**Lockable baggage door for caravans and motorhomes**

**Who needs it and why**
- Vehicle builders buy a complete door, ready hung, to close a storage compartment in the side wall.
- Owners load crates and bags through it from outside, in any weather.

**Volume and cost**
- 20,000 doors a year.
- Factory cost aim: 35 US dollars a door, with tooling written off over 60,000 doors.

**What it fits**
- Wall cut-out 635 × 381 mm. We supply the cutting template, so the corner radius is open.
- Framing round the cut-out is 38 mm deep. Nothing may reach further in when the door is shut.
- Builders fix doors to this framing with No. 8 screws and bed them on butyl tape. The door must cover the cut edge by at least 15 mm.
- A clip on the vehicle's wall, above the opening, holds the open door.

**Use**
- A crate 500 mm wide and 300 mm high must pass through.
- The door opens at least 150 degrees.
- Shut, it stands no more than 25 mm out from its seat on the wall.
- Whole door: 3.5 kg at most.
- Turning the key or any handle takes no more than 1 N·m.

**Security**
- A key lock against casual theft. The key comes out both locked and unlocked.
- Doors may all share one key.

**Loads**
- Shifted bags, 200 mm across or more, push the shut door outward with up to 200 N.
- People tug at the shut door with 60 N.

**Environment**
- Driving rain, road spray and sun. No water may reach the compartment.
- Road shake must not make the door rattle or let it come open.

---

**What the brief asks of the structure**

The wall clip sits above the opening, so the leaf hinges along its top edge and latches at the bottom. Two loads size the latching. Bags push out with 200 N, and the seal pushes all the time, which I estimate at 23 N a latch until samples are measured. I take a harsher case than a 200 mm bag can make: the whole push in line with one latch. The hinge pin is 326 mm above the latch axis and 356 mm above the point where the latch bears. That latch then carries 200 × 326/356 = 183 N, or about 206 N with the seal.

**A frame that can be bent**

The frame needs a flange outside the wall, a web through the cut-out, and a lip inside for the seal and the latches. A one-piece moulding or casting would need a tool larger than 673 × 419 mm, and every 60,000 dollars of tooling adds a dollar a door. Small extrusion dies and a bender suit the cost aim better.

The bender planned for this work needs a mean radius of about four times the profile's depth. One extrusion with flange and lip would be 39 mm deep and need 156 mm. Its lip corners would then be R136.5, and the corners of a 500 × 300 crate would foul them by about 10 mm. So there are two rings:

- The frame is 22.5 mm deep across the bend, at a mean radius of 91 mm.
- The door stop is 18 mm deep, at 72.5 mm. It lies across the web's rear edge and is welded to it all round. The two seams are 140 mm apart, so each ring bridges the other's.

This sets the template's corners at R83.5. The web measures 631 × 377 mm, 2 mm clear a side. Twelve holes for No. 8 screws go through the stop's rear leg, behind the seal, so they open no path for rain. One more screw passes through the flange at upper right.

**A light leaf**

A 19 mm plywood leaf would weigh about 2.5 kg (0.215 m² × 19 mm × 600 kg/m³) and take the door past 4 kg. Two 0.5 mm aluminium skins on 18 mm of polystyrene foam weigh about 0.7 kg. Foam can't take a latch nut's clamping, so a 50 mm plywood block sits in the core at each latch. An extruded channel wraps the raw edge and gives the seal a flat to land on.

**A hinge that sets the gap**

The leaf has to fold up against the wall. With the pin behind the leaf's face, the folded leaf would run into the frame's front bead. The pin therefore stands 1.8 mm in front of the face, and the leaf opens to 178 degrees, where the thumb latch's wing is still about 5 mm off the wall.

A 460 mm piano hinge lies folded in the top gap. Its two 1.2 mm leaves and 3.2 mm curl bore take 5.6 mm, and that becomes the gap all round.

**Keeping the rain out**

A bead on the frame, level with the leaf, leads wall water past the gap. Water that still enters runs round outside the seal and leaves over the sill, which has no holes. The seal is a bought 8 mm sponge bulb with its foot in a dovetail track on the lip. The shut leaf squeezes it by 2.4 mm, or 30%. Its grade is soft and pushes with about 50 N a metre at that squeeze; one twice as firm would put 47 N on each latch, and a latch closing alone could then need 1.4 N·m. An O-ring in each latch closes the bore.

**Two latches, one lock**

One latch in the middle would leave 308 mm of the bottom edge unheld on each side. Two, 344 mm apart, leave 136 mm. Two keyed locks would double the wafers and their springs, so only the left one is keyed and the right one has a thumb wing. They share cam, stop washer, nut and screw.

The cams are 3 mm S355 steel. At the edge of the square hole, 206 N × 26.2 mm / (13.9 × 3²/6 mm³) = 259 MPa, against a yield of 355 MPa. Each cam climbs an acetal wedge on the lip's back and draws the leaf in. Both cams swing in from the middle of the door, so both wedges have their thin ends there. The latch length and the cam's plane put the lip's front 21.5 mm behind the wall's face.

The lock has five sprung wafers. Four grooves in its housing let them spring out at either end of the quarter turn, so the key comes out locked or unlocked. The grooves reach about 8 mm from the axis, as far out as the body's flats, so the flats are turned 45 degrees to lie between the grooves. The thumb latch has no wafers; a wave washer under its knob presses with about 17 N to keep it set.

A stainless finger pull is clamped under the lock's head, so the leaf needs no extra holes for it.

**Processes at 20,000 a year**

- Frame, stop and trim: 6063 extrusions, bent soft and drilled, then aged and powder coated. This asks for even walls and one corner radius.
- Skins: blanked from coil. One blank serves front and back.
- Core and plywood blocks: routed, so inside corners are round.
- Hinge leaves, cams and pull: progressive dies, with holes well away from the bends.
- Housings, plug and knob: zinc die castings with draft, with threads cut afterwards.
- Keys: blanked with their cuts, since all doors may share one key.
- Seal, rivets, screws, nuts, plain and wave washers and O-rings: bought.

**Order of assembly**

1. Bond core and blocks between the skins. Spring the trim open and wrap it round the panel on sealant, with a splice plate inside its seam.
2. Weld stop to frame, age and coat them, stake on the wedges and push in the seal.
3. Pin the hinge. Rivet it to the trim through clearance holes in the other leaf, then to the frame with the door swung open.
4. Load the plug with springs and wafers. Fit pull, housings and nuts, then plug and knob, stop washers, cams and screws.

**Check against the brief**

- Cut-out and framing: met. 2 mm clear a side; the frame ends 35.5 mm behind the wall's face.
- Cover of the cut edge: met. 19 mm centred, 17 mm with the frame pushed to one side.
- Crate: met. The opening is 595 × 341 mm, and at 300 mm high it passes a crate 560 mm wide.
- Opening angle: met, 178 degrees.
- Stand-out: met, 22.5 mm at the wing.
- Mass: met by estimate, about 2.5 kg.
- Turning effort: met by estimate, 0.5 to 0.6 N·m with the load shared, and 0.65 to 0.85 N·m if the first latch draws the whole leaf in alone. A seal twice as firm would need 0.65 to 0.85 N·m shared, but 1.0 to 1.4 N·m alone. About 2 × 0.85 − 1.4 = 0.3 N·m is drag that stays whatever the seal, so half the push leaves 0.3 + (1.4 − 0.3)/2 = 0.85 N·m at worst. The soft grade also leaves less push against rain at the thumb latch. To be measured on samples, with one latch closing alone.
- Key out at both ends, and one key for all doors: met.
- Casual theft: to be tested. Only the left latch locks; anyone can turn the right one and pry at that corner. If the leaf gives way there, the right latch must be keyed too.
- Baggage, 200 N: met by estimate, 259 MPa in the cam. A hard point load in a lower corner, outside a latch, would put more on that cam.
- Tug, 60 N: met, 60 × 34.5/(21.6 × 2²/6) = 144 MPa in the pull, against a yield of about 205 MPa.
- Rain, rattle and self-opening: to be tested. With play and bending, I estimate that the seal's squeeze falls to about 2 mm at the thumb latch.
- Sun and road spray: not shown. The leaf's temperature in full sun has to be worked out against the polystyrene's limit of about 75 °C, and the lock and the joints between unlike metals need a salt spray test.
- Cost: not costed. Pieces, labour and tooling have to be added up against the 35 dollars before release. The bent extrusions, shared latch parts, single skin blank and common key serve it.

Trade-offs I accept:

- An opening already cut with tighter corners, say R74, gets only about 15 mm of cover there, and less if the frame sits off centre.
- The flange screw stands 6 mm from the cut edge.
- The closing leaf wipes the top run of the seal.
- The pull's tip is about 10 mm above the trim, which is tight for a gloved finger.
- The lock has no dust shutter.
- The leaf has no stay of its own and relies on the wall clip.

design.py (build123d, millimetres) builds the pieces and their assembly, and ends with product, the parts list, where each made piece names the folder of its shop programs. Its other words: bodies: what moves as one, the first standing still; joins: how the copies of a body hold; joints: a tree, each at 0 in the pose drawn; after: joints that move first; holds_by: the pair that keeps a setting, or hand, or load; flexible: thin and springy; stops: copies that meet at the end of a range; springs: their two ends; order: each copy with the way it comes from, and how far; show: about six seconds of the product at work; stands: false if it is held, hung or bolted down; mounted: what a wall, door or bench holds; beside: lies by the product; hosted: borne by the machine named in part_of; part_of: the larger machine; yearly: how many are made in a year; spec: the ratings, loads, sizes and flows of such a product.

FILE: design.py
"""RV baggage door: a sandwich leaf hung by a piano hinge in a flanged frame, with a wafer lock and a thumb latch.

Pieces are drawn as seen from outside: x to the right, y up, z out of the wall, whose face is z = 0.
"""
from math import atan, cos, degrees, radians, sin

from build123d import *


# Frame. Every ring shares the four corner centres, so its section is drawn by its radius at a corner.
CUTOUT_W, CUTOUT_H, CUTOUT_FIT = 635, 381, 2  # standard 25 x 15 in cut-out; the web is flush outside and is shimmed at the screws
CUTOUT_R = 83.5
CORNER_X, CORNER_Y = CUTOUT_W / 2 - CUTOUT_R, CUTOUT_H / 2 - CUTOUT_R
WALL, EDGE_R, SEALANT = 1.5, 0.4, 0.2  # extrusions: wall, corner radius, bond line
SEAM = 0.4  # frame and stop are welded shut from behind, and the trim's seam is filled with sealant; neither is drawn
WEB_R = CUTOUT_R - CUTOUT_FIT
SILL_R = WEB_R - WALL
FLANGE_R, FLANGE_T, FLANGE_RIM, FLANGE_ROLL, BEAD_W = CUTOUT_R + 19, 2.4, 1.2, 10, 3
SCREW_R, SCREW_ANGLE = CUTOUT_R + 6, 62  # the one screw in the flange

# The stop lies across the web's rear edge and is welded to it all round, as one section is too deep to bend
LIP_R, LIP_T, STOP_SEAM_X = WEB_R - 18, 2, -140
LEG_L, MOUNT_BACK = 12, 6.3  # the mounting leg runs back from the lip, on the dry side of the seal
MOUNT_D, MOUNT_X, MOUNT_Y = 4.5, (-215, -70, 70, 215), (-70, 70)  # No. 8 truss head screws into 1 1/2 in framing
BULB_W, BULB_H, BULB_WALL = 8, 8, 1.2  # 5/16 in sponge bulb seal
RIB_W, RIB_H, RIB_HOOK = 1.2, 1.8, 0.6  # two ribs on the lip make a dovetail track for the seal's foot
SEAL_R = LIP_R + RIB_W + RIB_HOOK + BULB_W / 2

# Leaf
FACE_Z, TRIM_FACE = 6.5, 16.5
SKIN_T, CORE_T = 0.5, 18  # 3/4 in sandwich panel
PANEL_T = CORE_T + 2 * SKIN_T
PANEL_Z = FACE_Z - WALL - SEALANT
BACK_Z = PANEL_Z - PANEL_T
BACKER, BACKER_R, BACKER_FIT, ROUTED_R = 50, 6, 0.3, 4.5  # plywood blocks under the latch nuts
RELIEF_DEPTH = 6.5  # room in the core for the rivets' tails
SPLICE_L, SPLICE_W, SPLICE_R = 44, 12, 2  # plate inside the trim's seam

# Piano hinge and rivets
HINGE_L, KNUCKLE, KNUCKLES, KNUCKLE_PLAY = 460, 12.7, 37, 0.4
PIN_D, PIN_CHAMFER, CURL_R, CURL_ANGLE = 3, 0.5, 1.6, 300
OPENING = 178  # with the key drawn, the leaf folds up to the vehicle's wall clip
LEAF_T, LEAF_W, LEAF_NOTCH = 1.2, 22, 3.2
GAP = 2 * (CURL_R + LEAF_T)  # the folded hinge sets the gap all round
TRIM_R = SILL_R - GAP
PANEL_R = TRIM_R - WALL - 0.5  # the channel centres the panel, on a bed of sealant
HINGE_Y, HINGE_Z = CORNER_Y + SILL_R - GAP / 2, FACE_Z + 1.8
RIVET_D, RIVET_HOLE, RIVET_SINK, RIVET_Z, HOLE_DEPTH = 3.2, 3.4, 5.4, -7, 3  # 1/8 in rivets
SEAM_RIVETS, OUTER_RIVETS = (-15, 15), (-215, -115, 115, 215)
TRIM_RIVETS, WEB_RIVETS = SEAM_RIVETS + OUTER_RIVETS, (-200, -130, -30, 30, 130, 200)  # staggered, so that their heads pass
RIVETER_D = 9  # the riveter's nose reaches the trim's rivets through the folded hinge
DOOR_LEAF_HOLES, FRAME_LEAF_HOLES = {RIVET_HOLE: TRIM_RIVETS}, {RIVET_HOLE: WEB_RIVETS, RIVETER_D: TRIM_RIVETS}

# Both latches
LATCH_X, LATCH_Y, THROW = 172, -141.5, 90
BODY_D, BODY_FLATS, BODY_PITCH, THREAD_L = 19, 16, 1, 14  # standard 3/4 in double-D cam lock body
FLATS_ANGLE = 45  # the flats lie between the lock's four wafer grooves
BORE = 13
NOSE_D, NOSE_L = 17.6, 2.5  # plain end of the body, which starts the nut
HOLE_PLAY, RUN_PLAY, LEAD_IN, DRAFT = 0.3, 0.25, 0.3, 0.6
LUG_W, LUG_H, LUG_IN, LUG_OUT = 4, 1.7, 7.1, 8.5  # two stop lugs
STOP_D, STOP_T, STOP_NOTCH_R = 18, 2, 6.7  # stop washer
SQUARE, SQUARE_R, SQUARE_L, SQUARE_PLAY = 7, 1, 4.5, 0.2  # cam drive
TAP_D, TAP_DEPTH, TAP_DRILL, DRILL_DEPTH = 4, 10, 3.3, 12  # M4 cam screw
JOURNAL_L, RING_BORE, CORD, GLAND_W, GLAND_DEPTH = 5, 10.5, 1.5, 2, 1.1  # rear journal and its O-ring, squeezed by 18%
CAM_T, CAM_EYE, CAM_REACH, CAM_TIP_W, CAM_TIP_R = 3, 22, 38, 12, 5  # it reaches 9 behind the lip
CAM_FLAT, CAM_BEND_R, CAM_ANGLE, CAM_OFFSET = 12, 6, 20, 3
CAM_RISE = (CAM_OFFSET - (2 * CAM_BEND_R + CAM_T) * (1 - cos(radians(CAM_ANGLE)))) / sin(radians(CAM_ANGLE))
CAM_TIP = CAM_REACH - CAM_FLAT - (2 * CAM_BEND_R + CAM_T) * sin(radians(CAM_ANGLE)) - CAM_RISE * cos(radians(CAM_ANGLE))
STRIKE_T, STRIKE_TOE, STRIKE_W = 3.6, 0.8, 2 * (SEAL_R - LIP_R)  # a wedge on the back of the lip
STRIKE_HEEL, STRIKE_CREST, STRIKE_END, STRIKE_STUDS = -15, -2, 22, (-10, 17)  # along the lip, from the latch's axis
NUT_FLATS, NUT_T, WASHER_T = 22, 3.2, 1

# Finger pull: flat under the lock's head, up, level again, and its tip turned down
PULL_T, PULL_EYE, PULL_TIP_W, PULL_TIP_R = 2, 25, 11, 4.5
PULL_FLAT, PULL_RISE, PULL_TOP, PULL_TIP = 15, 16.5, 4.5, 8.5
PULL_UP, PULL_UP_R, PULL_DOWN, PULL_OVER_R = 50, 2, 25, 4

# Keyed lock; its z counts from the underside of the head
HEAD_D, HEAD_H, HEAD_ROUND, RECESS_D = 23, 6.5, 2.8, 16.9
LOCK_L, END_PLAY = 28.6, 0.3  # standard 1 1/8 in body
PLUG_WAIST, PLUG_BARREL_Z = 9.5, -18.5
PLUG_HEAD_D, PLUG_HEAD_T, CAP_T, CAP_R, CAP_H = 15.4, 2.6, 0.4, 0.9, 2.6
CRIMP, CRIMP_Z = 0.35, 1.3  # the head tapers back, and the cap's rim is closed onto it
PLUG_FACE_Z, PLUG_SHOULDER = HEAD_H - CAP_T, -LOCK_L - END_PLAY
RECESS_Z = PLUG_FACE_Z - PLUG_HEAD_T
KEY_T, KEY_H, KEY_PLAY, KEY_TIP_Z, KEY_BOW = 2.5, 5.6, 0.2, -17, 22  # key
KEY_NOSE, KEY_POINT = 3, (1.5, 0.9)  # the long chamfer on its back, and the heights at which it ends
WARD_W, WARD_DEPTH, WARD_Y = 1.5, 0.8, 0.9  # the key's groove, which a rib in the plug's mouth enters
CAP_SLOT = (KEY_T + 0.6, KEY_H + 0.8, 0.5)
WAFER_W, WAFER_T, WAFER_R, WAFER_LIFT, WAFER_PLAY = 5, 1.2, 6.35, 1.6, 0.25  # flush, they clear the bore by 0.15
WAFER_Z = [-0.5 - 3.2 * i for i in range(5)]
CUTS, CODE = {"A": 4, "B": 4.8, "C": 5.6}, "CBCBA"  # the blade's height at each wafer
EAR_X, EAR_Y, EAR_H = 4.4, 1.3, 1.6  # a wafer's spring bears under its ear
SPRING_D, SPRING_WIRE, SPRING_FREE, POCKET, POCKET_Y = 1.8, 0.2, 7, 2, -3.1
SPRING_X, SPRING_L = (WAFER_W + WAFER_PLAY + POCKET) / 2, EAR_Y + WAFER_LIFT - POCKET_Y
MOUTH_Z, GROOVE_Z = WAFER_Z[0] + 1.5, WAFER_Z[-1] - 1.5

# Thumb latch
COLLAR_D, COLLAR_H, DOME_D, DOME_H = 22, 4.5, 21, 4.5
WING_L, WING_WAIST, WING_END, WING_Z, WING_H, WING_R = 36, 3.2, 5.4, 1, 12, 3.5
WING_ANGLE = 35
FLUTE_W, FLUTE_L, FLUTE_WEB = 7, 20, 3.5
WAVE_BORE, WAVE_D, WAVE_T, WAVE_FREE, WAVES = 14, 18.8, 0.2, 2.1, 3  # preload washer for a 19 mm bearing, 28 N/mm
SEAT_D, SEAT_DEPTH = 19.4, 1.4  # its seat in the collar; the dome lands on the rim long before it is flat
DOME_GAP, KNOB_PLAY = 0.1, 0.1  # end play in front and behind, which the wave washer takes up
THUMB_L = LOCK_L + END_PLAY - PULL_T - KNOB_PLAY
KNOB_SHOULDER = -DOME_GAP - COLLAR_H - THUMB_L - KNOB_PLAY

# The cams' plane sets the frame's depth; the shut leaf squeezes the bulb by 30%
SHOULDER_Z = PANEL_Z - THUMB_L - KNOB_PLAY
CAM_Z = SHOULDER_Z - STOP_T
LIP_BACK = CAM_Z - CAM_OFFSET + STRIKE_T
LIP_Z, MOUNT_Z = LIP_BACK + LIP_T, LIP_BACK - MOUNT_BACK

STANDING = (Align.CENTER, Align.CENTER, Align.MIN)
HANGING = (Align.CENTER, Align.CENTER, Align.MAX)
LATCHES = [(-LATCH_X, LATCH_Y), (LATCH_X, LATCH_Y)]
STRIKE_Y = -CORNER_Y - SEAL_R
STRIKERS = [Pos(-LATCH_X, STRIKE_Y), Pos(LATCH_X, STRIKE_Y) * Rot(0, 0, 180)]  # both cams swing in from the middle, so both toes point there
SCREW_AT = (CORNER_X + SCREW_R * cos(radians(SCREW_ANGLE)), CORNER_Y + SCREW_R * sin(radians(SCREW_ANGLE)), FLANGE_T)


def along_top(radius, xs, z):
    """Planes on the top of a ring, facing outward."""
    return [Plane((x, CORNER_Y + radius, z), (1, 0, 0), (0, 1, 0)) for x in xs]


def round_the_leg():
    """The mounting holes' planes, on all four sides."""
    return [plane for side in (1, -1) for plane in
            [Plane((x, side * (CORNER_Y + WEB_R), MOUNT_Z), z_dir=(0, side, 0)) for x in MOUNT_X]
            + [Plane((side * (CORNER_X + WEB_R), y, MOUNT_Z), z_dir=(side, 0, 0)) for y in MOUNT_Y]]


# Holes by diameter and countersink
FRAME_HOLES = {(RIVET_HOLE, RIVET_SINK): along_top(WEB_R, WEB_RIVETS, RIVET_Z), (MOUNT_D, None): [Plane(SCREW_AT)]}
STOP_HOLES = {(RIVET_HOLE, RIVET_SINK): [Plane(place * Pos(stud, 0, LIP_Z)) for place in STRIKERS for stud in STRIKE_STUDS],
              (MOUNT_D, None): round_the_leg()}
TRIM_HOLES = {(RIVET_HOLE, None): along_top(TRIM_R, TRIM_RIVETS, RIVET_Z)}


def bent_ring(section, holes, seam_x=0, seam=SEAM):
    """An extrusion bent round the four corners, with its butt seam on top."""
    x, y = CORNER_X + WEB_R, CORNER_Y + WEB_R
    start, end = seam_x + seam / 2, seam_x - seam / 2
    with BuildPart() as ring:
        with BuildLine():
            FilletPolyline((start, y), (x, y), (x, -y), (0, -y), radius=WEB_R)
            FilletPolyline((0, -y), (-x, -y), (-x, y), (end, y), radius=WEB_R)
        with BuildSketch(Plane.YZ.offset(start)):
            with Locations((CORNER_Y, 0)):
                add(section)
        sweep()
        for (diameter, sink), planes in holes.items():
            with Locations(*planes):
                if sink:
                    CounterSinkHole(diameter / 2, sink / 2, HOLE_DEPTH, 90)
                else:
                    Hole(diameter / 2, HOLE_DEPTH)
    return ring.part


def frame_section():
    """Web, raised drip bead and a flange that rolls off toward the wall."""
    roll, rim = (FLANGE_R - FLANGE_ROLL, FLANGE_T), (FLANGE_R, FLANGE_RIM)
    bead_in, bead_out = [(r, FACE_Z - BEAD_W / 2) for r in (SILL_R, SILL_R + BEAD_W)]
    with BuildSketch() as section:
        with BuildLine():
            Polyline(rim, (FLANGE_R, 0), (WEB_R, 0), (WEB_R, LIP_Z), (SILL_R, LIP_Z), bead_in)
            TangentArc(bead_in, bead_out, tangent=(0, 1))
            Polyline(bead_out, (SILL_R + BEAD_W, FLANGE_T), roll)
            TangentArc(roll, rim, tangent=(1, 0))
        make_face()
        fillet(section.vertices().filter_by_position(Axis.Y, -1, FLANGE_T - 1), EDGE_R)
    return section.sketch


def seal_foot():
    with BuildSketch() as foot:
        with Locations((SEAL_R, LIP_Z)):
            Trapezoid(BULB_W + 2 * RIB_HOOK, RIB_H, degrees(atan(RIB_H / RIB_HOOK)), align=(Align.CENTER, Align.MIN))
        fillet(foot.vertices().group_by(Axis.Y)[0], EDGE_R)
    return foot.sketch


def stop_section():
    """Lip, seal track and mounting leg."""
    with BuildSketch() as section:
        Polygon((LIP_R, LIP_Z), (LIP_R, LIP_BACK), (WEB_R - LIP_T, LIP_BACK), (WEB_R - LIP_T, LIP_BACK - LEG_L),
                (WEB_R, LIP_BACK - LEG_L), (WEB_R, LIP_Z), align=None)
        with Locations((LIP_R, LIP_Z)):
            Rectangle(2 * (SEAL_R - LIP_R), RIB_H, align=Align.MIN)
        fillet(section.vertices(), EDGE_R)
        add(seal_foot(), mode=Mode.SUBTRACT)
    return section.sketch


def trim_section():
    depth = PANEL_T + 2 * SEALANT
    with BuildSketch() as section:
        with Locations((TRIM_R - TRIM_FACE, PANEL_Z - PANEL_T / 2)):
            Rectangle(TRIM_FACE, depth + 2 * WALL, align=(Align.MIN, Align.CENTER))
            Rectangle(TRIM_FACE - WALL, depth, align=(Align.MIN, Align.CENTER), mode=Mode.SUBTRACT)
        tips, inner, _ = section.vertices().group_by(Axis.X)
        fillet(tips + inner, EDGE_R)
        fillet(section.vertices().group_by(Axis.X)[-1], WALL)
    return section.sketch


def make_frame():
    return bent_ring(frame_section(), FRAME_HOLES)


def make_door_stop():
    """Its seam stands aside from the frame's, so that the two rings splice each other."""
    return bent_ring(stop_section(), STOP_HOLES, STOP_SEAM_X)


def make_trim():
    """An extruded channel. It is sprung open at its seam, wrapped round the panel and riveted shut."""
    return bent_ring(trim_section(), TRIM_HOLES)


def make_seal():
    """Hollow bulb at its free height, on a dovetail foot."""
    # Its ends are butted and bonded at bottom centre, and it is drawn as one ring
    floor, middle = LIP_Z + RIB_H, LIP_Z + BULB_H - BULB_W / 2
    with BuildSketch() as section:
        add(seal_foot())
        for half, mode in (BULB_W / 2, Mode.ADD), (BULB_W / 2 - BULB_WALL, Mode.SUBTRACT):
            left, right = SEAL_R - half, SEAL_R + half
            with BuildLine():
                Polyline((left, middle), (left, floor), (right, floor), (right, middle))
                TangentArc((right, middle), (left, middle), tangent=(0, 1))
            make_face(mode=mode)
    return bent_ring(section.sketch, {}, seam=0)


def make_striker(staked=True):
    """A wedge on the lip's back, which the cam climbs to draw the leaf in. Its studs are staked flush under the seal's foot."""
    head = sunk_head()
    length = LIP_T if staked else LIP_T + head.volume / Circle(RIVET_D / 2).area - head.bounding_box().size.Z
    with BuildPart() as striker:
        with BuildSketch():
            with Locations((STRIKE_HEEL, 0)):
                RectangleRounded(STRIKE_END - STRIKE_HEEL, STRIKE_W, 1.5, align=(Align.MIN, Align.CENTER))
        extrude(amount=STRIKE_T, taper=3)
        with BuildSketch(Plane.XZ):
            Polygon((STRIKE_CREST, STRIKE_T), (STRIKE_END, STRIKE_TOE), (STRIKE_END, STRIKE_T), align=None)
        extrude(amount=STRIKE_W, both=True, mode=Mode.SUBTRACT)
        fillet([edge for edge in striker.edges() if edge.bounding_box().min.Z > STRIKE_TOE / 2], 0.6)
        with Locations(*[(x, 0, 0) for x in STRIKE_STUDS]):
            Cylinder(RIVET_D / 2, length, align=HANGING)
            if staked:
                add(Pos(0, 0, -LIP_T) * FLIPPED * head)
    return striker.part


def double_d(play):
    with BuildSketch() as hole:
        Circle((BODY_D + play) / 2)
        Rectangle(BODY_FLATS + play, 2 * BODY_D, rotation=FLATS_ANGLE, mode=Mode.INTERSECT)
    return hole.sketch


PANEL = (2 * (CORNER_X + PANEL_R), 2 * (CORNER_Y + PANEL_R), PANEL_R)


def make_skin():
    with BuildPart() as skin:
        with BuildSketch():
            RectangleRounded(*PANEL)
            with Locations(*LATCHES):
                add(double_d(HOLE_PLAY), mode=Mode.SUBTRACT)
        extrude(amount=SKIN_T)
    return skin.part


def make_core():
    with BuildPart() as core:
        with BuildSketch():
            RectangleRounded(*PANEL)
            with Locations(*LATCHES):
                RectangleRounded(BACKER + 2 * BACKER_FIT, BACKER + 2 * BACKER_FIT, BACKER_R, mode=Mode.SUBTRACT)
            with Locations((0, CORNER_Y + PANEL_R - RELIEF_DEPTH)):
                RectangleRounded(HINGE_L, BACKER, BACKER_R, align=(Align.CENTER, Align.MIN), mode=Mode.SUBTRACT)
        extrude(amount=CORE_T)
    return core.part


def make_backer():
    with BuildPart() as backer:
        with BuildSketch() as outline:
            RectangleRounded(BACKER, BACKER, BACKER_R)
            add(double_d(2 * HOLE_PLAY), mode=Mode.SUBTRACT)
            fillet(outline.face().inner_wires()[0].vertices(), ROUTED_R)
        extrude(amount=CORE_T)
    return backer.part


def make_splice():
    with BuildPart() as splice:
        with BuildSketch():
            RectangleRounded(SPLICE_L, SPLICE_W, SPLICE_R)
            with Locations(*[(x, 0) for x in SEAM_RIVETS]):
                Circle(RIVET_HOLE / 2, mode=Mode.SUBTRACT)
        extrude(amount=LEAF_T)
    return splice.part


def notches(first):
    """Middles of the notches that take the other leaf's knuckles."""
    return [(i - KNUCKLES // 2) * KNUCKLE for i in range(first, KNUCKLES, 2)]


def hinge_leaf(first_notch, holes):
    """The pin lies along x, and the flap runs back from it on the +y side."""
    middle = CURL_R + LEAF_T / 2
    with BuildPart() as leaf:
        with BuildSketch(Plane.YZ):
            with BuildLine():
                Line((middle, -LEAF_W), (middle, 0))
                CenterArc((0, 0), middle, 0, CURL_ANGLE)
            trace(line_width=LEAF_T)
        extrude(amount=HINGE_L / 2, both=True)
        with Locations(*[(x, 0, 0) for x in notches(first_notch)]):
            Box(KNUCKLE + KNUCKLE_PLAY, 2 * GAP, 2 * LEAF_NOTCH, mode=Mode.SUBTRACT)
        for diameter, xs in holes.items():
            with Locations(*[Plane((x, middle, RIVET_Z - HINGE_Z), z_dir=(0, 1, 0)) for x in xs]):
                Hole(diameter / 2, HOLE_DEPTH)
    return leaf.part


def make_frame_hinge_leaf():
    return hinge_leaf(first_notch=1, holes=FRAME_LEAF_HOLES)


def make_door_hinge_leaf():
    return hinge_leaf(first_notch=0, holes=DOOR_LEAF_HOLES)


def make_hinge_pin():
    with BuildPart() as pin:
        Cylinder(PIN_D / 2, HINGE_L, rotation=(0, 90, 0))
        chamfer(pin.edges().filter_by(GeomType.CIRCLE), PIN_CHAMFER)
    return pin.part


def body_flats(length):
    with BuildPart() as slab:
        with BuildSketch():
            Rectangle(BODY_FLATS, 2 * BODY_D, rotation=FLATS_ANGLE)
        extrude(amount=-length, taper=DRAFT)
    return slab.part


def latch_body(length):
    """The threaded double-D body of either housing, with the stop lugs on its rear face."""
    with BuildPart() as body:
        Cylinder(BODY_D / 2, length - NOSE_L, align=HANGING)
        Cylinder(NOSE_D / 2, length, align=HANGING)
        add(body_flats(length), mode=Mode.INTERSECT)
        with Locations(*[(0, side * (LUG_IN + LUG_OUT) / 2, -length) for side in (1, -1)]):
            Box(LUG_W, LUG_OUT - LUG_IN, LUG_H, align=HANGING)
    return body.part


def wafer_grooves():
    """A wafer that isn't flush stands in one of four grooves, so the key comes out locked or unlocked. They end in ramps for the O-ring."""
    with BuildPart() as pair:
        with BuildSketch(Plane.XY.offset(GROOVE_Z)) as section:
            SlotCenterToCenter(2 * WAFER_LIFT, 2 * WAFER_R, rotation=90)
            Rectangle(WAFER_W + 2 * KEY_PLAY, BODY_D, mode=Mode.INTERSECT)
        extrude(amount=RECESS_Z - GROOVE_Z, taper=-DRAFT)
        extrude(section.sketch, amount=-3, taper=30)
    with BuildPart() as grooves:
        with Locations(Rot(0, 0, 0), Rot(0, 0, THROW)):
            add(pair.part)
    return grooves.part


def lead_in(top):
    """The cone at the bore's mouth that eases the O-ring in."""
    with BuildPart() as cone:
        with Locations((0, 0, top)):
            Cone(BORE / 2 - LEAD_IN, BORE / 2 + LEAD_IN, 4 * LEAD_IN, align=HANGING)
    return cone.part


def housing(head_d, head_h, head_round, length, recess_d, recess_z):
    """A head with a recess in its face, on a bored body."""
    with BuildPart() as shell:
        with BuildSketch():
            Circle(head_d / 2)
        extrude(amount=head_h, taper=DRAFT)
        fillet(shell.edges().sort_by(Axis.Z)[-1], head_round)
        add(latch_body(length))
        with Locations((0, 0, head_h)):
            CounterBoreHole(BORE / 2, recess_d / 2, head_h - recess_z)
        add(lead_in(recess_z), mode=Mode.SUBTRACT)
    return shell.part


def make_lock_housing():
    with BuildPart() as lock:
        add(housing(HEAD_D, HEAD_H, HEAD_ROUND, LOCK_L, RECESS_D, RECESS_Z))
        add(wafer_grooves(), mode=Mode.SUBTRACT)
    return lock.part


def make_thumb_housing():
    return housing(COLLAR_D, COLLAR_H, 0.5, THUMB_L, SEAT_D, COLLAR_H - SEAT_DEPTH)

def drive_end(shoulder):
    """The rear of plug and knob: a journal with an O-ring groove, and the square that drives the cam."""
    radius, floor, mouth = (BORE - RUN_PLAY) / 2, GLAND_W / 2, GLAND_W / 2 + 0.1
    with BuildPart() as end:
        with BuildSketch(Plane.XZ) as profile:
            with Locations((0, shoulder + JOURNAL_L / 2)):
                Rectangle(radius, JOURNAL_L, align=(Align.MIN, Align.CENTER))
                Polygon((radius, -mouth), (radius, mouth), (radius - GLAND_DEPTH, floor), (radius - GLAND_DEPTH, -floor),
                        align=None, mode=Mode.SUBTRACT)
            fillet(profile.vertices().group_by(Axis.X)[1], EDGE_R)
        revolve(axis=Axis.Z)
        with BuildSketch(Plane.XY.offset(shoulder)):
            RectangleRounded(SQUARE, SQUARE, SQUARE_R)
        extrude(amount=-SQUARE_L, taper=DRAFT)
    return end.part

def tapped_hole(shoulder):
    with BuildPart() as hole:
        with Locations((0, 0, shoulder - SQUARE_L)):
            Cylinder(TAP_D / 2, TAP_DEPTH, align=STANDING)
            Cylinder(TAP_DRILL / 2, DRILL_DEPTH, align=STANDING)
    return hole.part


def wafer_slots():
    """A slot through the plug for each wafer, and the keyway, which is open below; the key's back bears on its roof."""
    keyway_l, roof = MOUTH_Z - KEY_TIP_Z, KEY_H / 2
    with BuildPart() as slots:
        with BuildSketch(Plane.ZX.offset(BORE / 2)):
            with Locations(*[(z, 0) for z in WAFER_Z]):
                Rectangle(WAFER_T + WAFER_PLAY, WAFER_W + WAFER_PLAY)
        extrude(amount=-BORE, taper=-DRAFT)
        with BuildSketch(Plane.ZX.offset(roof)):
            with Locations((KEY_TIP_Z + keyway_l / 2 - 0.3, 0)):
                Rectangle(keyway_l, KEY_T + KEY_PLAY)
        extrude(amount=-roof - BORE / 2, taper=-DRAFT)
    return slots.part


def spring_pockets():
    with BuildPart() as pockets:
        with BuildSketch(Plane.ZX.offset(POCKET_Y)):
            with Locations(*[(z, SPRING_X - WAFER_PLAY / 2) for z in WAFER_Z]):
                Rectangle(POCKET, POCKET + WAFER_PLAY)
        extrude(amount=BORE / 2 - POCKET_Y, taper=-DRAFT)
    return pockets.part


def key_mouth():
    """It guides the key as far as the first wafer, and its ward keeps out a plain blade."""
    with BuildPart() as mouth:
        with BuildSketch(Plane.XY.offset(MOUTH_Z - 0.5)):
            Rectangle(KEY_T + KEY_PLAY, KEY_H + KEY_PLAY)
            with Locations((-(KEY_T + KEY_PLAY) / 2, WARD_Y)):
                Rectangle(2 * (WARD_DEPTH - KEY_PLAY / 2), WARD_W - 2 * KEY_PLAY, mode=Mode.SUBTRACT)
        extrude(amount=HEAD_H, taper=-DRAFT)
    return mouth.part


def plug_head(skin=0, crimp=CRIMP):
    """The plug's head with a skin of that thickness over it; z = 0 is the plug's face."""
    radius = PLUG_HEAD_D / 2 + skin
    with BuildPart() as head:
        with BuildSketch(Plane.XZ) as profile:
            Polygon((0, -PLUG_HEAD_T), (radius - crimp, -PLUG_HEAD_T), (radius, -CRIMP_Z), (radius, skin), (0, skin), align=None)
            fillet(profile.vertices().group_by(Axis.Y)[-1].sort_by(Axis.X)[-1], CAP_R + skin)
        revolve(axis=Axis.Z)
    return head.part


def make_plug():
    radius, journal = (BORE - RUN_PLAY) / 2, PLUG_SHOULDER + JOURNAL_L
    with BuildPart() as plug:
        with BuildSketch(Plane.XZ):
            Polygon((0, journal), (radius, journal), (PLUG_WAIST / 2, journal + 1), (PLUG_WAIST / 2, PLUG_BARREL_Z - 1),
                    (radius, PLUG_BARREL_Z), (radius, RECESS_Z), (0, RECESS_Z), align=None)
        revolve(axis=Axis.Z)
        with Locations((0, 0, PLUG_FACE_Z)):
            add(plug_head())
        add(drive_end(PLUG_SHOULDER))
        for hollow in wafer_slots(), spring_pockets(), key_mouth(), tapped_hole(PLUG_SHOULDER):
            add(hollow, mode=Mode.SUBTRACT)
    return plug.part


def make_face_cap(crimp=CRIMP):
    with BuildPart() as cap:
        add(plug_head(CAP_T, crimp))
        add(plug_head(0, crimp), mode=Mode.SUBTRACT)
        split(bisect_by=Plane.XY.offset(CAP_T - CAP_H))
        with BuildSketch():
            RectangleRounded(*CAP_SLOT)
        extrude(amount=CAP_T, mode=Mode.SUBTRACT)
    return cap.part


def make_wafer(cut):
    """The key's cut bears on the window's lower edge, and draws the wafer flush with the plug."""
    with BuildPart() as wafer:
        with BuildSketch() as outline:
            Circle(WAFER_R)
            Rectangle(WAFER_W, BORE, mode=Mode.INTERSECT)
            with Locations((0, EAR_Y)):
                Rectangle(EAR_X, EAR_H, align=Align.MIN)
            fillet(outline.vertices(), 0.1)
            with Locations((0, KEY_H / 2 - CUTS[cut])):
                RectangleRounded(KEY_T + 2 * KEY_PLAY, KEY_H + KEY_PLAY, KEY_PLAY,
                                 align=(Align.CENTER, Align.MIN), mode=Mode.SUBTRACT)
        extrude(amount=WAFER_T / 2, both=True)
    return wafer.part


def make_wafer_spring():
    """The room that the coil takes at its fitted length."""
    return make_washer(SPRING_D - 2 * SPRING_WIRE, SPRING_D, SPRING_L)


def make_key():
    """Its x is the lock's z; the bow's shoulder meets the face cap."""
    back, land = KEY_H / 2, WAFER_T / 2 + WAFER_PLAY
    bitting = [(z + step, back - CUTS[cut]) for z, cut in zip(WAFER_Z, CODE) for step in (land, -land)]
    with BuildPart() as key:
        with BuildSketch():
            Polygon((HEAD_H, back), (KEY_TIP_Z + KEY_NOSE, back), *[(KEY_TIP_Z, y) for y in KEY_POINT], *reversed(bitting),
                    (RECESS_Z, -back), (HEAD_H, -back), align=None)
            with Locations((HEAD_H + KEY_BOW / 2, 0)):
                RectangleRounded(KEY_BOW, KEY_BOW, KEY_BOW / 4)
                with Locations((KEY_BOW / 5, 0)):
                    Circle(2.5, mode=Mode.SUBTRACT)
        extrude(amount=KEY_T)
        with BuildSketch(Plane.XY.offset(KEY_T)):
            SlotCenterPoint((KEY_TIP_Z, WARD_Y), (HEAD_H, WARD_Y), WARD_W)
        extrude(amount=-WARD_DEPTH, mode=Mode.SUBTRACT)
    return key.part


def make_knob():
    """Flared wing, dome and fluted spindle in one casting; z = 0 is the dome's underside, and the wing lies along y."""
    with BuildPart() as knob:
        with BuildSketch():
            with BuildLine():
                for side in (1, -1):
                    end, tip = side * WING_END / 2, side * (WING_L / 2 + 0.1)
                    ThreePointArc((end, -tip), (side * WING_WAIST / 2, 0), (end, tip))
                    Line((end, tip), (-end, tip))
            make_face()
        extrude(amount=2 * WING_H)
        with BuildSketch(Plane.YZ):
            with Locations((0, WING_Z + WING_H / 2)):
                RectangleRounded(WING_L, WING_H, WING_R)
        extrude(amount=WING_END, both=True, mode=Mode.INTERSECT)
        fillet(knob.edges().filter_by(lambda edge: abs(edge.center().X) > 1), 0.8)
        with BuildSketch(Plane.XZ):  # the dome, with draft on its underside
            Ellipse(DOME_D / 2, DOME_H)
            Polygon((0, 0), (BORE / 2, 0), (DOME_D, 0.5), (DOME_D, DOME_D), (0, DOME_D), align=None, mode=Mode.INTERSECT)
        revolve(axis=Axis.Z)
        Cylinder((BORE - RUN_PLAY) / 2, -KNOB_SHOULDER - JOURNAL_L, align=HANGING)
        with BuildSketch(*[Plane((side * FLUTE_WEB / 2, 0, -FLUTE_L / 2 - 0.3), (0, 1, 0), (side, 0, 0)) for side in (1, -1)]):
            RectangleRounded(FLUTE_W, FLUTE_L, 1)
        extrude(amount=BORE / 2, taper=-3, mode=Mode.SUBTRACT)
        add(drive_end(KNOB_SHOULDER))
        add(tapped_hole(KNOB_SHOULDER), mode=Mode.SUBTRACT)
    return knob.part


def square_hole():
    with BuildSketch() as hole:
        RectangleRounded(SQUARE + SQUARE_PLAY, SQUARE + SQUARE_PLAY, SQUARE_R)
    return hole.sketch


def make_stop_washer():
    """Each notch spans a quarter turn and a lug's width."""
    with BuildPart() as washer:
        with BuildSketch():
            Circle(STOP_D / 2)
            with PolarLocations(0, 2), Locations((-LUG_W / 2, -LUG_W / 2)):
                Rectangle(STOP_D, STOP_D, align=Align.MIN, mode=Mode.SUBTRACT)
            Circle(STOP_NOTCH_R)
            add(square_hole(), mode=Mode.SUBTRACT)
        extrude(amount=STOP_T)
    return washer.part


def tongue(line, thickness, eye, tip_w, tip_r, hole):
    """A bent strip that tapers along x from a round eye to its tip. The line is the middle of its thickness."""
    reach = (line @ 1).X + thickness
    with BuildPart() as strip:
        with BuildSketch(Plane.XZ):
            trace(line, thickness)
        extrude(amount=eye, both=True)
        with BuildSketch():
            Polygon((0, -eye / 2), (reach, -tip_w / 2), (reach, tip_w / 2), (0, eye / 2), align=None)
        extrude(amount=reach, both=True, mode=Mode.INTERSECT)
        fillet(strip.faces().sort_by(Axis.X)[-1].edges().sort_by(SortBy.LENGTH)[:2], tip_r)
        Cylinder(eye / 2, thickness, align=STANDING)
        with BuildSketch():
            add(hole, rotation=90)
        extrude(amount=thickness, mode=Mode.SUBTRACT)
    return strip.part


def cam_line():
    with BuildLine() as line:
        flat = Line((0, CAM_T / 2), (CAM_FLAT, CAM_T / 2))
        back = JernArc(flat @ 1, flat % 1, CAM_BEND_R + CAM_T / 2, -CAM_ANGLE)
        rise = PolarLine(back @ 1, CAM_RISE, -CAM_ANGLE)
        level = JernArc(rise @ 1, rise % 1, CAM_BEND_R + CAM_T / 2, CAM_ANGLE)
        PolarLine(level @ 1, CAM_TIP, 0)
    return line.wire()


def make_cam():
    """An offset cam, whose flat tip rides up the striker."""
    return tongue(cam_line(), CAM_T, CAM_EYE, CAM_TIP_W, CAM_TIP_R, square_hole())


def pull_line():
    with BuildLine() as line:
        flat = Line((0, PULL_T / 2), (PULL_FLAT, PULL_T / 2))
        up = JernArc(flat @ 1, flat % 1, PULL_UP_R + PULL_T / 2, PULL_UP)
        rise = PolarLine(up @ 1, PULL_RISE, PULL_UP)
        over = JernArc(rise @ 1, rise % 1, PULL_OVER_R + PULL_T / 2, -PULL_UP)
        top = PolarLine(over @ 1, PULL_TOP, 0)
        down = JernArc(top @ 1, top % 1, PULL_OVER_R + PULL_T / 2, -PULL_DOWN)
        PolarLine(down @ 1, PULL_TIP, -PULL_DOWN)
    return line.wire()


def make_finger_pull():
    return tongue(pull_line(), PULL_T, PULL_EYE, PULL_TIP_W, PULL_TIP_R, double_d(HOLE_PLAY))


def make_blind_rivet(grip, tail):
    """As set: dome head on z = 0, tail bulged behind the grip."""
    with BuildPart() as rivet:
        Cylinder(RIVET_D, 1, align=STANDING)
        fillet(rivet.edges().sort_by(Axis.Z)[-1], 0.8)
        Cylinder(RIVET_D / 2, grip, align=HANGING)
        with Locations((0, 0, -grip)):
            Cone(RIVET_D / 2, 0.75 * RIVET_D, tail, align=HANGING)
    return rivet.part


def sunk_head():
    with BuildPart() as head:
        Cone(RIVET_D / 2, RIVET_SINK / 2, (RIVET_SINK - RIVET_D) / 2, align=HANGING)
    return head.part


def make_solid_rivet(grip):
    """As set: countersunk head flush with z = 0, tail upset behind the grip."""
    with BuildPart() as rivet:
        add(sunk_head())
        Cylinder(RIVET_D / 2, grip, align=HANGING)
        with Locations((0, 0, -grip)):
            Cylinder(0.75 * RIVET_D, RIVET_D / 2, align=HANGING)
    return rivet.part


def make_screw(diameter, length, head_h, point):
    """Pan head screw with a cross recess and an 8 mm head."""
    with BuildPart() as screw:
        Cylinder(4, head_h, align=STANDING)
        fillet(screw.edges().sort_by(Axis.Z)[-1], 1.8)
        with BuildSketch(Plane.XY.offset(head_h)):
            Rectangle(4.2, 1)
            Rectangle(1, 4.2)
        extrude(amount=-1.8, mode=Mode.SUBTRACT)
        Cylinder(diameter / 2, length - point, align=HANGING)
        with Locations((0, 0, point - length)):
            Cone((diameter - point) / 2, diameter / 2, point, align=HANGING)
    return screw.part


def make_washer(bore, outside, thickness):
    with BuildPart() as washer:
        Cylinder(outside / 2, thickness, align=STANDING)
        Hole(bore / 2)
    return washer.part


def make_nut():
    with BuildPart() as nut:
        with BuildSketch():
            RegularPolygon(NUT_FLATS / 2, 6, major_radius=False)
            Circle(BODY_D / 2, mode=Mode.SUBTRACT)
        extrude(amount=NUT_T)
    return nut.part


def make_wave_washer():
    """Drawn 0.2 into the dome that it presses on."""
    swing = (SEAT_DEPTH + DOME_GAP + 0.2 - WAVE_T) / 2
    with BuildPart() as washer:
        with BuildLine(mode=Mode.PRIVATE):
            rims = [Spline([(d / 2 * cos(a), d / 2 * sin(a), swing * (1 + cos(WAVES * a))) for a in map(radians, range(0, 360, 10))],
                           periodic=True) for d in (WAVE_BORE, WAVE_D)]
        add(Solid.extrude(Face.make_surface_from_curves(*[rim.edge() for rim in rims]), (0, 0, WAVE_T)))
    return washer.part


def make_o_ring():
    with BuildPart() as ring:
        Torus((RING_BORE + CORD) / 2, CORD / 2)
    return ring.part


# Where things stand
UPRIGHT = Pos(0, 0, CORNER_Y + FLANGE_R) * Rot(90, 0, 0)
HINGE = UPRIGHT * Pos(0, HINGE_Y, HINGE_Z)
LOCK, THUMB = [UPRIGHT * Pos(*latch) for latch in LATCHES]
BARREL = LOCK * Pos(0, 0, PANEL_Z + PULL_T)
TURNED = THUMB * Rot(0, 0, WING_ANGLE - THROW)
HALF_TURN, FLIPPED = Rot(0, 0, 180), Rot(180, 0, 0)

if __name__ == "__main__":
    skin, backer, spring, key = make_skin(), make_backer(), make_wafer_spring(), make_key()
    stop, cam, nut = make_stop_washer(), make_cam(), make_nut()
    washer, screw = make_washer(4.3, 12, WASHER_T), make_screw(TAP_D, 10, 3.1, 0.5)
    striker, frame_rivet = make_striker(), make_solid_rivet(WALL + LEAF_T)
    leaf_rivet, splice_rivet = make_blind_rivet(WALL + LEAF_T, 4), make_blind_rivet(WALL + 2 * LEAF_T, 4.3)
    wafers = {cut: [BARREL * Pos(0, WAFER_LIFT, z) * make_wafer(cut) for z, c in zip(WAFER_Z, CODE) if c == cut] for cut in CUTS}
    assembly = Compound(children=[
        UPRIGHT * make_frame(),  # Frame-1
        UPRIGHT * make_door_stop(),  # Door stop-1
        *[UPRIGHT * place * Pos(0, 0, LIP_BACK) * FLIPPED * striker for place in STRIKERS],  # Striker
        UPRIGHT * make_seal(),  # Seal-1
        UPRIGHT * Pos(SCREW_AT) * make_screw(4.2, 19, 3.4, 3.4),  # Flange screw-1
        UPRIGHT * make_trim(),  # Trim-1
        *[UPRIGHT * Pos(0, 0, z) * skin for z in (PANEL_Z - SKIN_T, BACK_Z)],  # Skin
        UPRIGHT * Pos(0, 0, BACK_Z + SKIN_T) * make_core(),  # Core-1
        *[latch * Pos(0, 0, BACK_Z + SKIN_T) * backer for latch in (LOCK, THUMB)],  # Backer
        UPRIGHT * Pos(0, CORNER_Y + TRIM_R - WALL, RIVET_Z) * Rot(90, 0, 0) * make_splice(),  # Splice-1
        HINGE * make_frame_hinge_leaf(),  # Frame hinge leaf-1
        HINGE * HALF_TURN * make_door_hinge_leaf(),  # Door hinge leaf-1
        HINGE * make_hinge_pin(),  # Hinge pin-1
        *[UPRIGHT * p.location * frame_rivet for p in along_top(WEB_R, WEB_RIVETS, RIVET_Z)],  # Frame rivet
        *[UPRIGHT * p.location * leaf_rivet for p in along_top(TRIM_R + LEAF_T, OUTER_RIVETS, RIVET_Z)],  # Leaf rivet
        *[UPRIGHT * p.location * splice_rivet for p in along_top(TRIM_R + LEAF_T, SEAM_RIVETS, RIVET_Z)],  # Splice rivet
        LOCK * Pos(0, 0, PANEL_Z) * Rot(0, 0, -90) * make_finger_pull(),  # Finger pull-1
        BARREL * make_lock_housing(),  # Lock housing-1
        BARREL * make_plug(),  # Plug-1
        BARREL * Pos(0, 0, PLUG_FACE_Z) * make_face_cap(),  # Face cap-1
        *wafers["A"],  # Wafer A
        *wafers["B"],  # Wafer B
        *wafers["C"],  # Wafer C
        *[BARREL * Pos(SPRING_X, POCKET_Y, z) * Rot(-90, 0, 0) * spring for z in WAFER_Z],  # Wafer spring
        LOCK * Pos(0, 0, SHOULDER_Z + JOURNAL_L / 2) * make_o_ring(),  # Plug O-ring-1
        THUMB * Pos(0, 0, PANEL_Z) * make_thumb_housing(),  # Thumb housing-1
        THUMB * Pos(0, 0, PANEL_Z + COLLAR_H - SEAT_DEPTH) * make_wave_washer(),  # Wave washer-1
        TURNED * Pos(0, 0, PANEL_Z + COLLAR_H + DOME_GAP) * make_knob(),  # Knob-1
        THUMB * Pos(0, 0, SHOULDER_Z + JOURNAL_L / 2) * make_o_ring(),  # Knob O-ring-1
        *[latch * Pos(0, 0, BACK_Z - NUT_T) * nut for latch in (LOCK, THUMB)],  # Nut
        *[latch * Pos(0, 0, CAM_Z) * stop for latch in (LOCK, TURNED * Rot(0, 0, THROW))],  # Stop washer
        *[latch * Pos(0, 0, CAM_Z - CAM_T) * Rot(0, 0, -90) * cam for latch in (LOCK, TURNED)],  # Cam
        *[latch * Pos(0, 0, CAM_Z - CAM_T) * FLIPPED * washer for latch in (LOCK, TURNED)],  # Cam washer
        *[latch * Pos(0, 0, CAM_Z - CAM_T - WASHER_T) * FLIPPED * screw for latch in (LOCK, TURNED)],  # Cam screw
        *[Pos(-LATCH_X, y, 0) * key for y in (55, 80)],  # Key
    ])


def at(place, *point):
    return list((place * Pos(*point)).position)


def made(name, material, finish, **more):
    return {name: {"folder": name.lower().replace(" ", "_"), "material": material, "finish": finish, **more}}


def rivet(kind, length):
    return {"bought": f"{kind} {RIVET_D} x {length}", "material": "aluminium 5052-H32", "finish": "aluminium", "set": True}


def numbered(name, first, last):
    return [f"{name}-{n}" for n in range(first, last + 1)]


def cam_set(n):
    return [f"{name}-{n}" for name in ("Stop washer", "Cam", "Cam washer", "Cam screw")]


def put(copies, way, travel):
    return {"put": copies, "from": way, "travel": travel}


OUTSIDE, INSIDE, UP, DOWN, LEFT, RIGHT = [0, -1, 0], [0, 1, 0], [0, 0, 1], [0, 0, -1], [-1, 0, 0], [1, 0, 0]
WAFERS = {f"wafer {i + 1}": f"Wafer {cut}-{CODE[:i + 1].count(cut)}" for i, cut in enumerate(CODE)}
KEY_IN, KEY_OUT = dict.fromkeys(WAFERS, WAFER_LIFT), dict.fromkeys(WAFERS, 0)
THUMB_OPEN, THUMB_SHUT = -WING_ANGLE, THROW - WING_ANGLE
FRAME_RIVETS, LEAF_RIVETS, SPLICE_RIVETS = numbered("Frame rivet", 1, 6), numbered("Leaf rivet", 1, 4), numbered("Splice rivet", 1, 2)

product = {
    "name": "RV baggage door, 25 x 15 in",
    "yearly": 20000,

    "pieces": {
        **made("Frame", "aluminium 6063-T6", "black paint"),
        **made("Door stop", "aluminium 6063-T6", "black paint"),
        **made("Striker", "acetal (POM)", "black plastic", set=True),
        **made("Trim", "aluminium 6063-T6", "black paint"),
        **made("Skin", "aluminium 3003-H14", "white paint"),
        **made("Core", "foam", "white foam"),  # rigid extruded polystyrene board
        **made("Backer", "plywood", "plywood"),
        **made("Splice", "aluminium 5052-H32", "aluminium"),
        **made("Frame hinge leaf", "aluminium 5052-H32", "aluminium"),
        **made("Door hinge leaf", "aluminium 5052-H32", "aluminium"),
        **made("Hinge pin", "stainless steel 304", "stainless steel"),
        **made("Finger pull", "stainless steel 304", "stainless steel"),
        **made("Lock housing", "zinc", "chrome"),
        **made("Plug", "zinc", "zinc"),
        **made("Face cap", "stainless steel 304", "stainless steel", set=True),
        **made("Wafer A", "brass C260", "brass"),
        **made("Wafer B", "brass C260", "brass"),
        **made("Wafer C", "brass C260", "brass"),
        **made("Wafer spring", "stainless steel 304", "stainless steel"),
        **made("Key", "brass C260", "nickel"),
        **made("Thumb housing", "zinc", "chrome"),
        **made("Knob", "zinc", "chrome"),
        **made("Stop washer", "steel DC01", "zinc steel"),
        **made("Cam", "structural steel S355", "zinc steel"),
        "Seal": {"bought": f"push-in soft EPDM sponge bulb seal, {BULB_W} x {BULB_H}, 50 N/m at 30% squeeze", "material": "foam", "finish": "black rubber"},
        "Frame rivet": rivet("countersunk solid rivet", 6.5),
        "Leaf rivet": rivet("closed-end blind rivet ISO 15973", 8),
        "Splice rivet": rivet("closed-end blind rivet ISO 15973", 9.5),
        "Flange screw": {"bought": "TAPPING 4.2x19", "hosted": True},  # goes into the vehicle's wall
        "Nut": {"bought": "cam lock nut M19 x 1", "material": "mild steel S235", "finish": "zinc steel",
                "threads": [{"male": False, "d": BODY_D, "pitch": BODY_PITCH, "from": [0, 0, 0], "to": [0, 0, NUT_T]}]},
        "Wave washer": {"bought": f"bearing preload wave washer {WAVE_BORE} x {WAVE_D} x {WAVE_T}, {WAVES} waves, {WAVE_FREE} free",
                        "material": "stainless spring steel 301", "finish": "stainless steel", "flexible": True},
        **dict.fromkeys(("Plug O-ring", "Knob O-ring"), {"bought": f"ORING {RING_BORE}x{CORD}", "material": "rubber EPDM"}),
        "Cam washer": {"bought": "large washer ISO 7093 M4", "material": "mild steel S235", "finish": "zinc steel"},
        "Cam screw": {"bought": "ISO7045 M4x10"},
    },

    "bodies": {
        "frame": ["Frame-1"],
        "door": ["Trim-1", "Skin-1", "Skin-2", "Core-1", "Backer-1", "Backer-2", "Splice-1", "Door hinge leaf-1",
                 *LEAF_RIVETS, *SPLICE_RIVETS, "Finger pull-1", "Lock housing-1", "Thumb housing-1", "Wave washer-1", "Nut-1", "Nut-2"],
        "plug": ["Plug-1", "Face cap-1", "Plug O-ring-1", *numbered("Wafer spring", 1, 5), *cam_set(1)],
        "knob": ["Knob-1", "Knob O-ring-1", *cam_set(2)],
        **{body: [copy] for body, copy in WAFERS.items()},
    },
    "joins": [
        *[[skin, other, "glue"] for skin in ("Skin-1", "Skin-2") for other in ("Core-1", "Backer-1", "Backer-2", "Trim-1")],
        ["Door stop-1", "Frame-1", "weld"],  # one unbroken MIG fillet in the gutter's corner, laid in a jig
        ["Seal-1", "Door stop-1", "snap"], ["Striker-1", "Door stop-1", "stake"], ["Striker-2", "Door stop-1", "stake"],
        *[[copy, "Frame hinge leaf-1", "stake"] for copy in FRAME_RIVETS],
        # Riveted or clamped, and bedded in sealant rather than glue, so that no water passes the bulb by
        ["Splice-1", "Trim-1", "glue"], ["Thumb housing-1", "Skin-1", "glue"],
        ["Finger pull-1", "Skin-1", "glue"], ["Lock housing-1", "Finger pull-1", "glue"],
        # Screwed, with a releasable thread-locking compound against road shake
        ["Cam screw-1", "Plug-1", "glue"], ["Cam screw-2", "Knob-1", "glue"],
        ["Nut-1", "Lock housing-1", "glue"], ["Nut-2", "Thumb housing-1", "glue"],
        # A blind rivet's tail is bulged by its mandrel, not peened
        *[[copy, "Trim-1", "stake"] for copy in LEAF_RIVETS], *[[copy, "Splice-1", "stake"] for copy in SPLICE_RIVETS],
        ["Hinge pin-1", "Frame hinge leaf-1", "crimp"],  # only the two end knuckles are pinched, and they are drawn round
        ["Face cap-1", "Plug-1", "crimp"],
    ],
    "joints": [
        # Shut, the cams hold the leaf; open, a hand or the vehicle's wall clip does
        {"name": "door", "type": "hinge", "on": "frame", "moves": "door", "at": at(HINGE, 0, 0, 0), "axis": LEFT,
         "range": [0, OPENING], "after": {"lock": THROW, "thumb turn": THUMB_OPEN, **KEY_IN}, "holds_by": "hand"},
        # With the key out the wafers hold the plug at either end; with the key in, the O-ring's drag does
        {"name": "lock", "type": "hinge", "on": "door", "moves": "plug", "at": at(BARREL, 0, 0, 0), "axis": OUTSIDE,
         "range": [0, THROW], "after": KEY_IN, "holds_by": ["Plug O-ring-1", "Lock housing-1"]},
        {"name": "thumb turn", "type": "hinge", "on": "door", "moves": "knob", "at": at(THUMB, 0, 0, 0), "axis": OUTSIDE,
         "range": [THUMB_OPEN, THUMB_SHUT], "holds_by": ["Wave washer-1", "Knob-1"]},
        *[{"name": body, "type": "slide", "on": "plug", "moves": body, "at": at(BARREL, 0, 0, z), "axis": DOWN,
           "range": [0, 2 * WAFER_LIFT]} for body, z in zip(WAFERS, WAFER_Z)],
    ],
    "stops": [
        *[{"joint": "lock", "at": end, "between": ["Stop washer-1", "Lock housing-1"]} for end in (0, THROW)],
        *[{"joint": "thumb turn", "at": end, "between": ["Stop washer-2", "Thumb housing-1"]} for end in (THUMB_OPEN, THUMB_SHUT)],
    ],
    "springs": [{"copy": f"Wafer spring-{i + 1}", "from": ["plug", at(BARREL, SPRING_X, POCKET_Y, z)],
                 "to": [body, at(BARREL, SPRING_X, POCKET_Y + SPRING_L, z)]} for i, (body, z) in enumerate(zip(WAFERS, WAFER_Z))],
    "order": [
        {"put": ["Frame-1"]},
        put(["Door stop-1"], INSIDE, 30),
        put(["Striker-1", "Striker-2"], INSIDE, 30),
        put(["Seal-1"], OUTSIDE, 50),
        {"group": "hinge", "steps": [
            {"put": ["Door hinge leaf-1"]}, put(["Frame hinge leaf-1"], UP, 30), put(["Hinge pin-1"], RIGHT, HINGE_L + 10)]},
        {"group": "edging", "steps": [{"put": ["Trim-1"]}, put(["Splice-1"], DOWN, 30)]},  # stuck to one end only, until it is riveted
        {"group": "leaf", "steps": [
            {"put": ["Skin-2"]}, put(["Core-1"], OUTSIDE, 30), put(["Backer-1", "Backer-2"], OUTSIDE, 30),
            put(["Skin-1"], OUTSIDE, 30),
            put(["@edging"], OUTSIDE, 40),  # sprung open at its seam, and wrapped round the panel
            put(["@hinge"], UP, 30), put(LEAF_RIVETS + SPLICE_RIVETS, UP, 30)]},
        put(["@leaf"], OUTSIDE, 60), put(FRAME_RIVETS, UP, 30),
        put(["Finger pull-1"], OUTSIDE, 30), put(["Lock housing-1", "Thumb housing-1"], OUTSIDE, 50),
        put(["Nut-1", "Nut-2"], INSIDE, 30),
        {"group": "loaded plug", "steps": [
            {"put": ["Plug-1"]}, put(["Face cap-1"], OUTSIDE, 10), put(["Plug O-ring-1"], INSIDE, 15),
            put(numbered("Wafer spring", 1, 5), UP, 15), put(list(WAFERS.values()), UP, 20)]},
        {"group": "wing", "steps": [{"put": ["Knob-1"]}, put(["Wave washer-1"], INSIDE, 40), put(["Knob O-ring-1"], INSIDE, 15)]},
        put(["@loaded plug"], OUTSIDE, 50), put(["@wing"], OUTSIDE, 50),
        *[put(list(pair), INSIDE, 20) for pair in zip(cam_set(1), cam_set(2))],
        put(["Flange screw-1"], OUTSIDE, 30),
        put(["Key-1", "Key-2"], UP, 10),
    ],
    "show": [
        {"move": {**KEY_IN, "thumb turn": THUMB_OPEN}, "seconds": 0.6},
        {"move": {"lock": THROW}, "seconds": 0.6},
        {"move": KEY_OUT, "seconds": 0.2},
        {"move": {"door": 130}, "seconds": 1.7},
        {"move": {"door": 0}, "seconds": 1.5},
        {"move": KEY_IN, "seconds": 0.2},
        {"move": {"lock": 0, "thumb turn": THUMB_SHUT}, "seconds": 1},
        {"move": KEY_OUT, "seconds": 0.4},
    ],
    "spec": {"loads": [{"on": "Skin-2", "newtons": 200, "way": OUTSIDE},  # baggage that shifts against the leaf
                       {"on": "Finger pull-1", "newtons": 60, "way": OUTSIDE},  # a tug at the latched leaf
                       {"joint": "lock", "newton_metres": 1}, {"joint": "thumb turn", "newton_metres": 1}]},
    "stands": False,
    "mounted": ["Door stop-1"],  # the installer's twelve screws pass through its leg
    "part_of": "recreational vehicle",
    "beside": ["Key-1", "Key-2"],
}
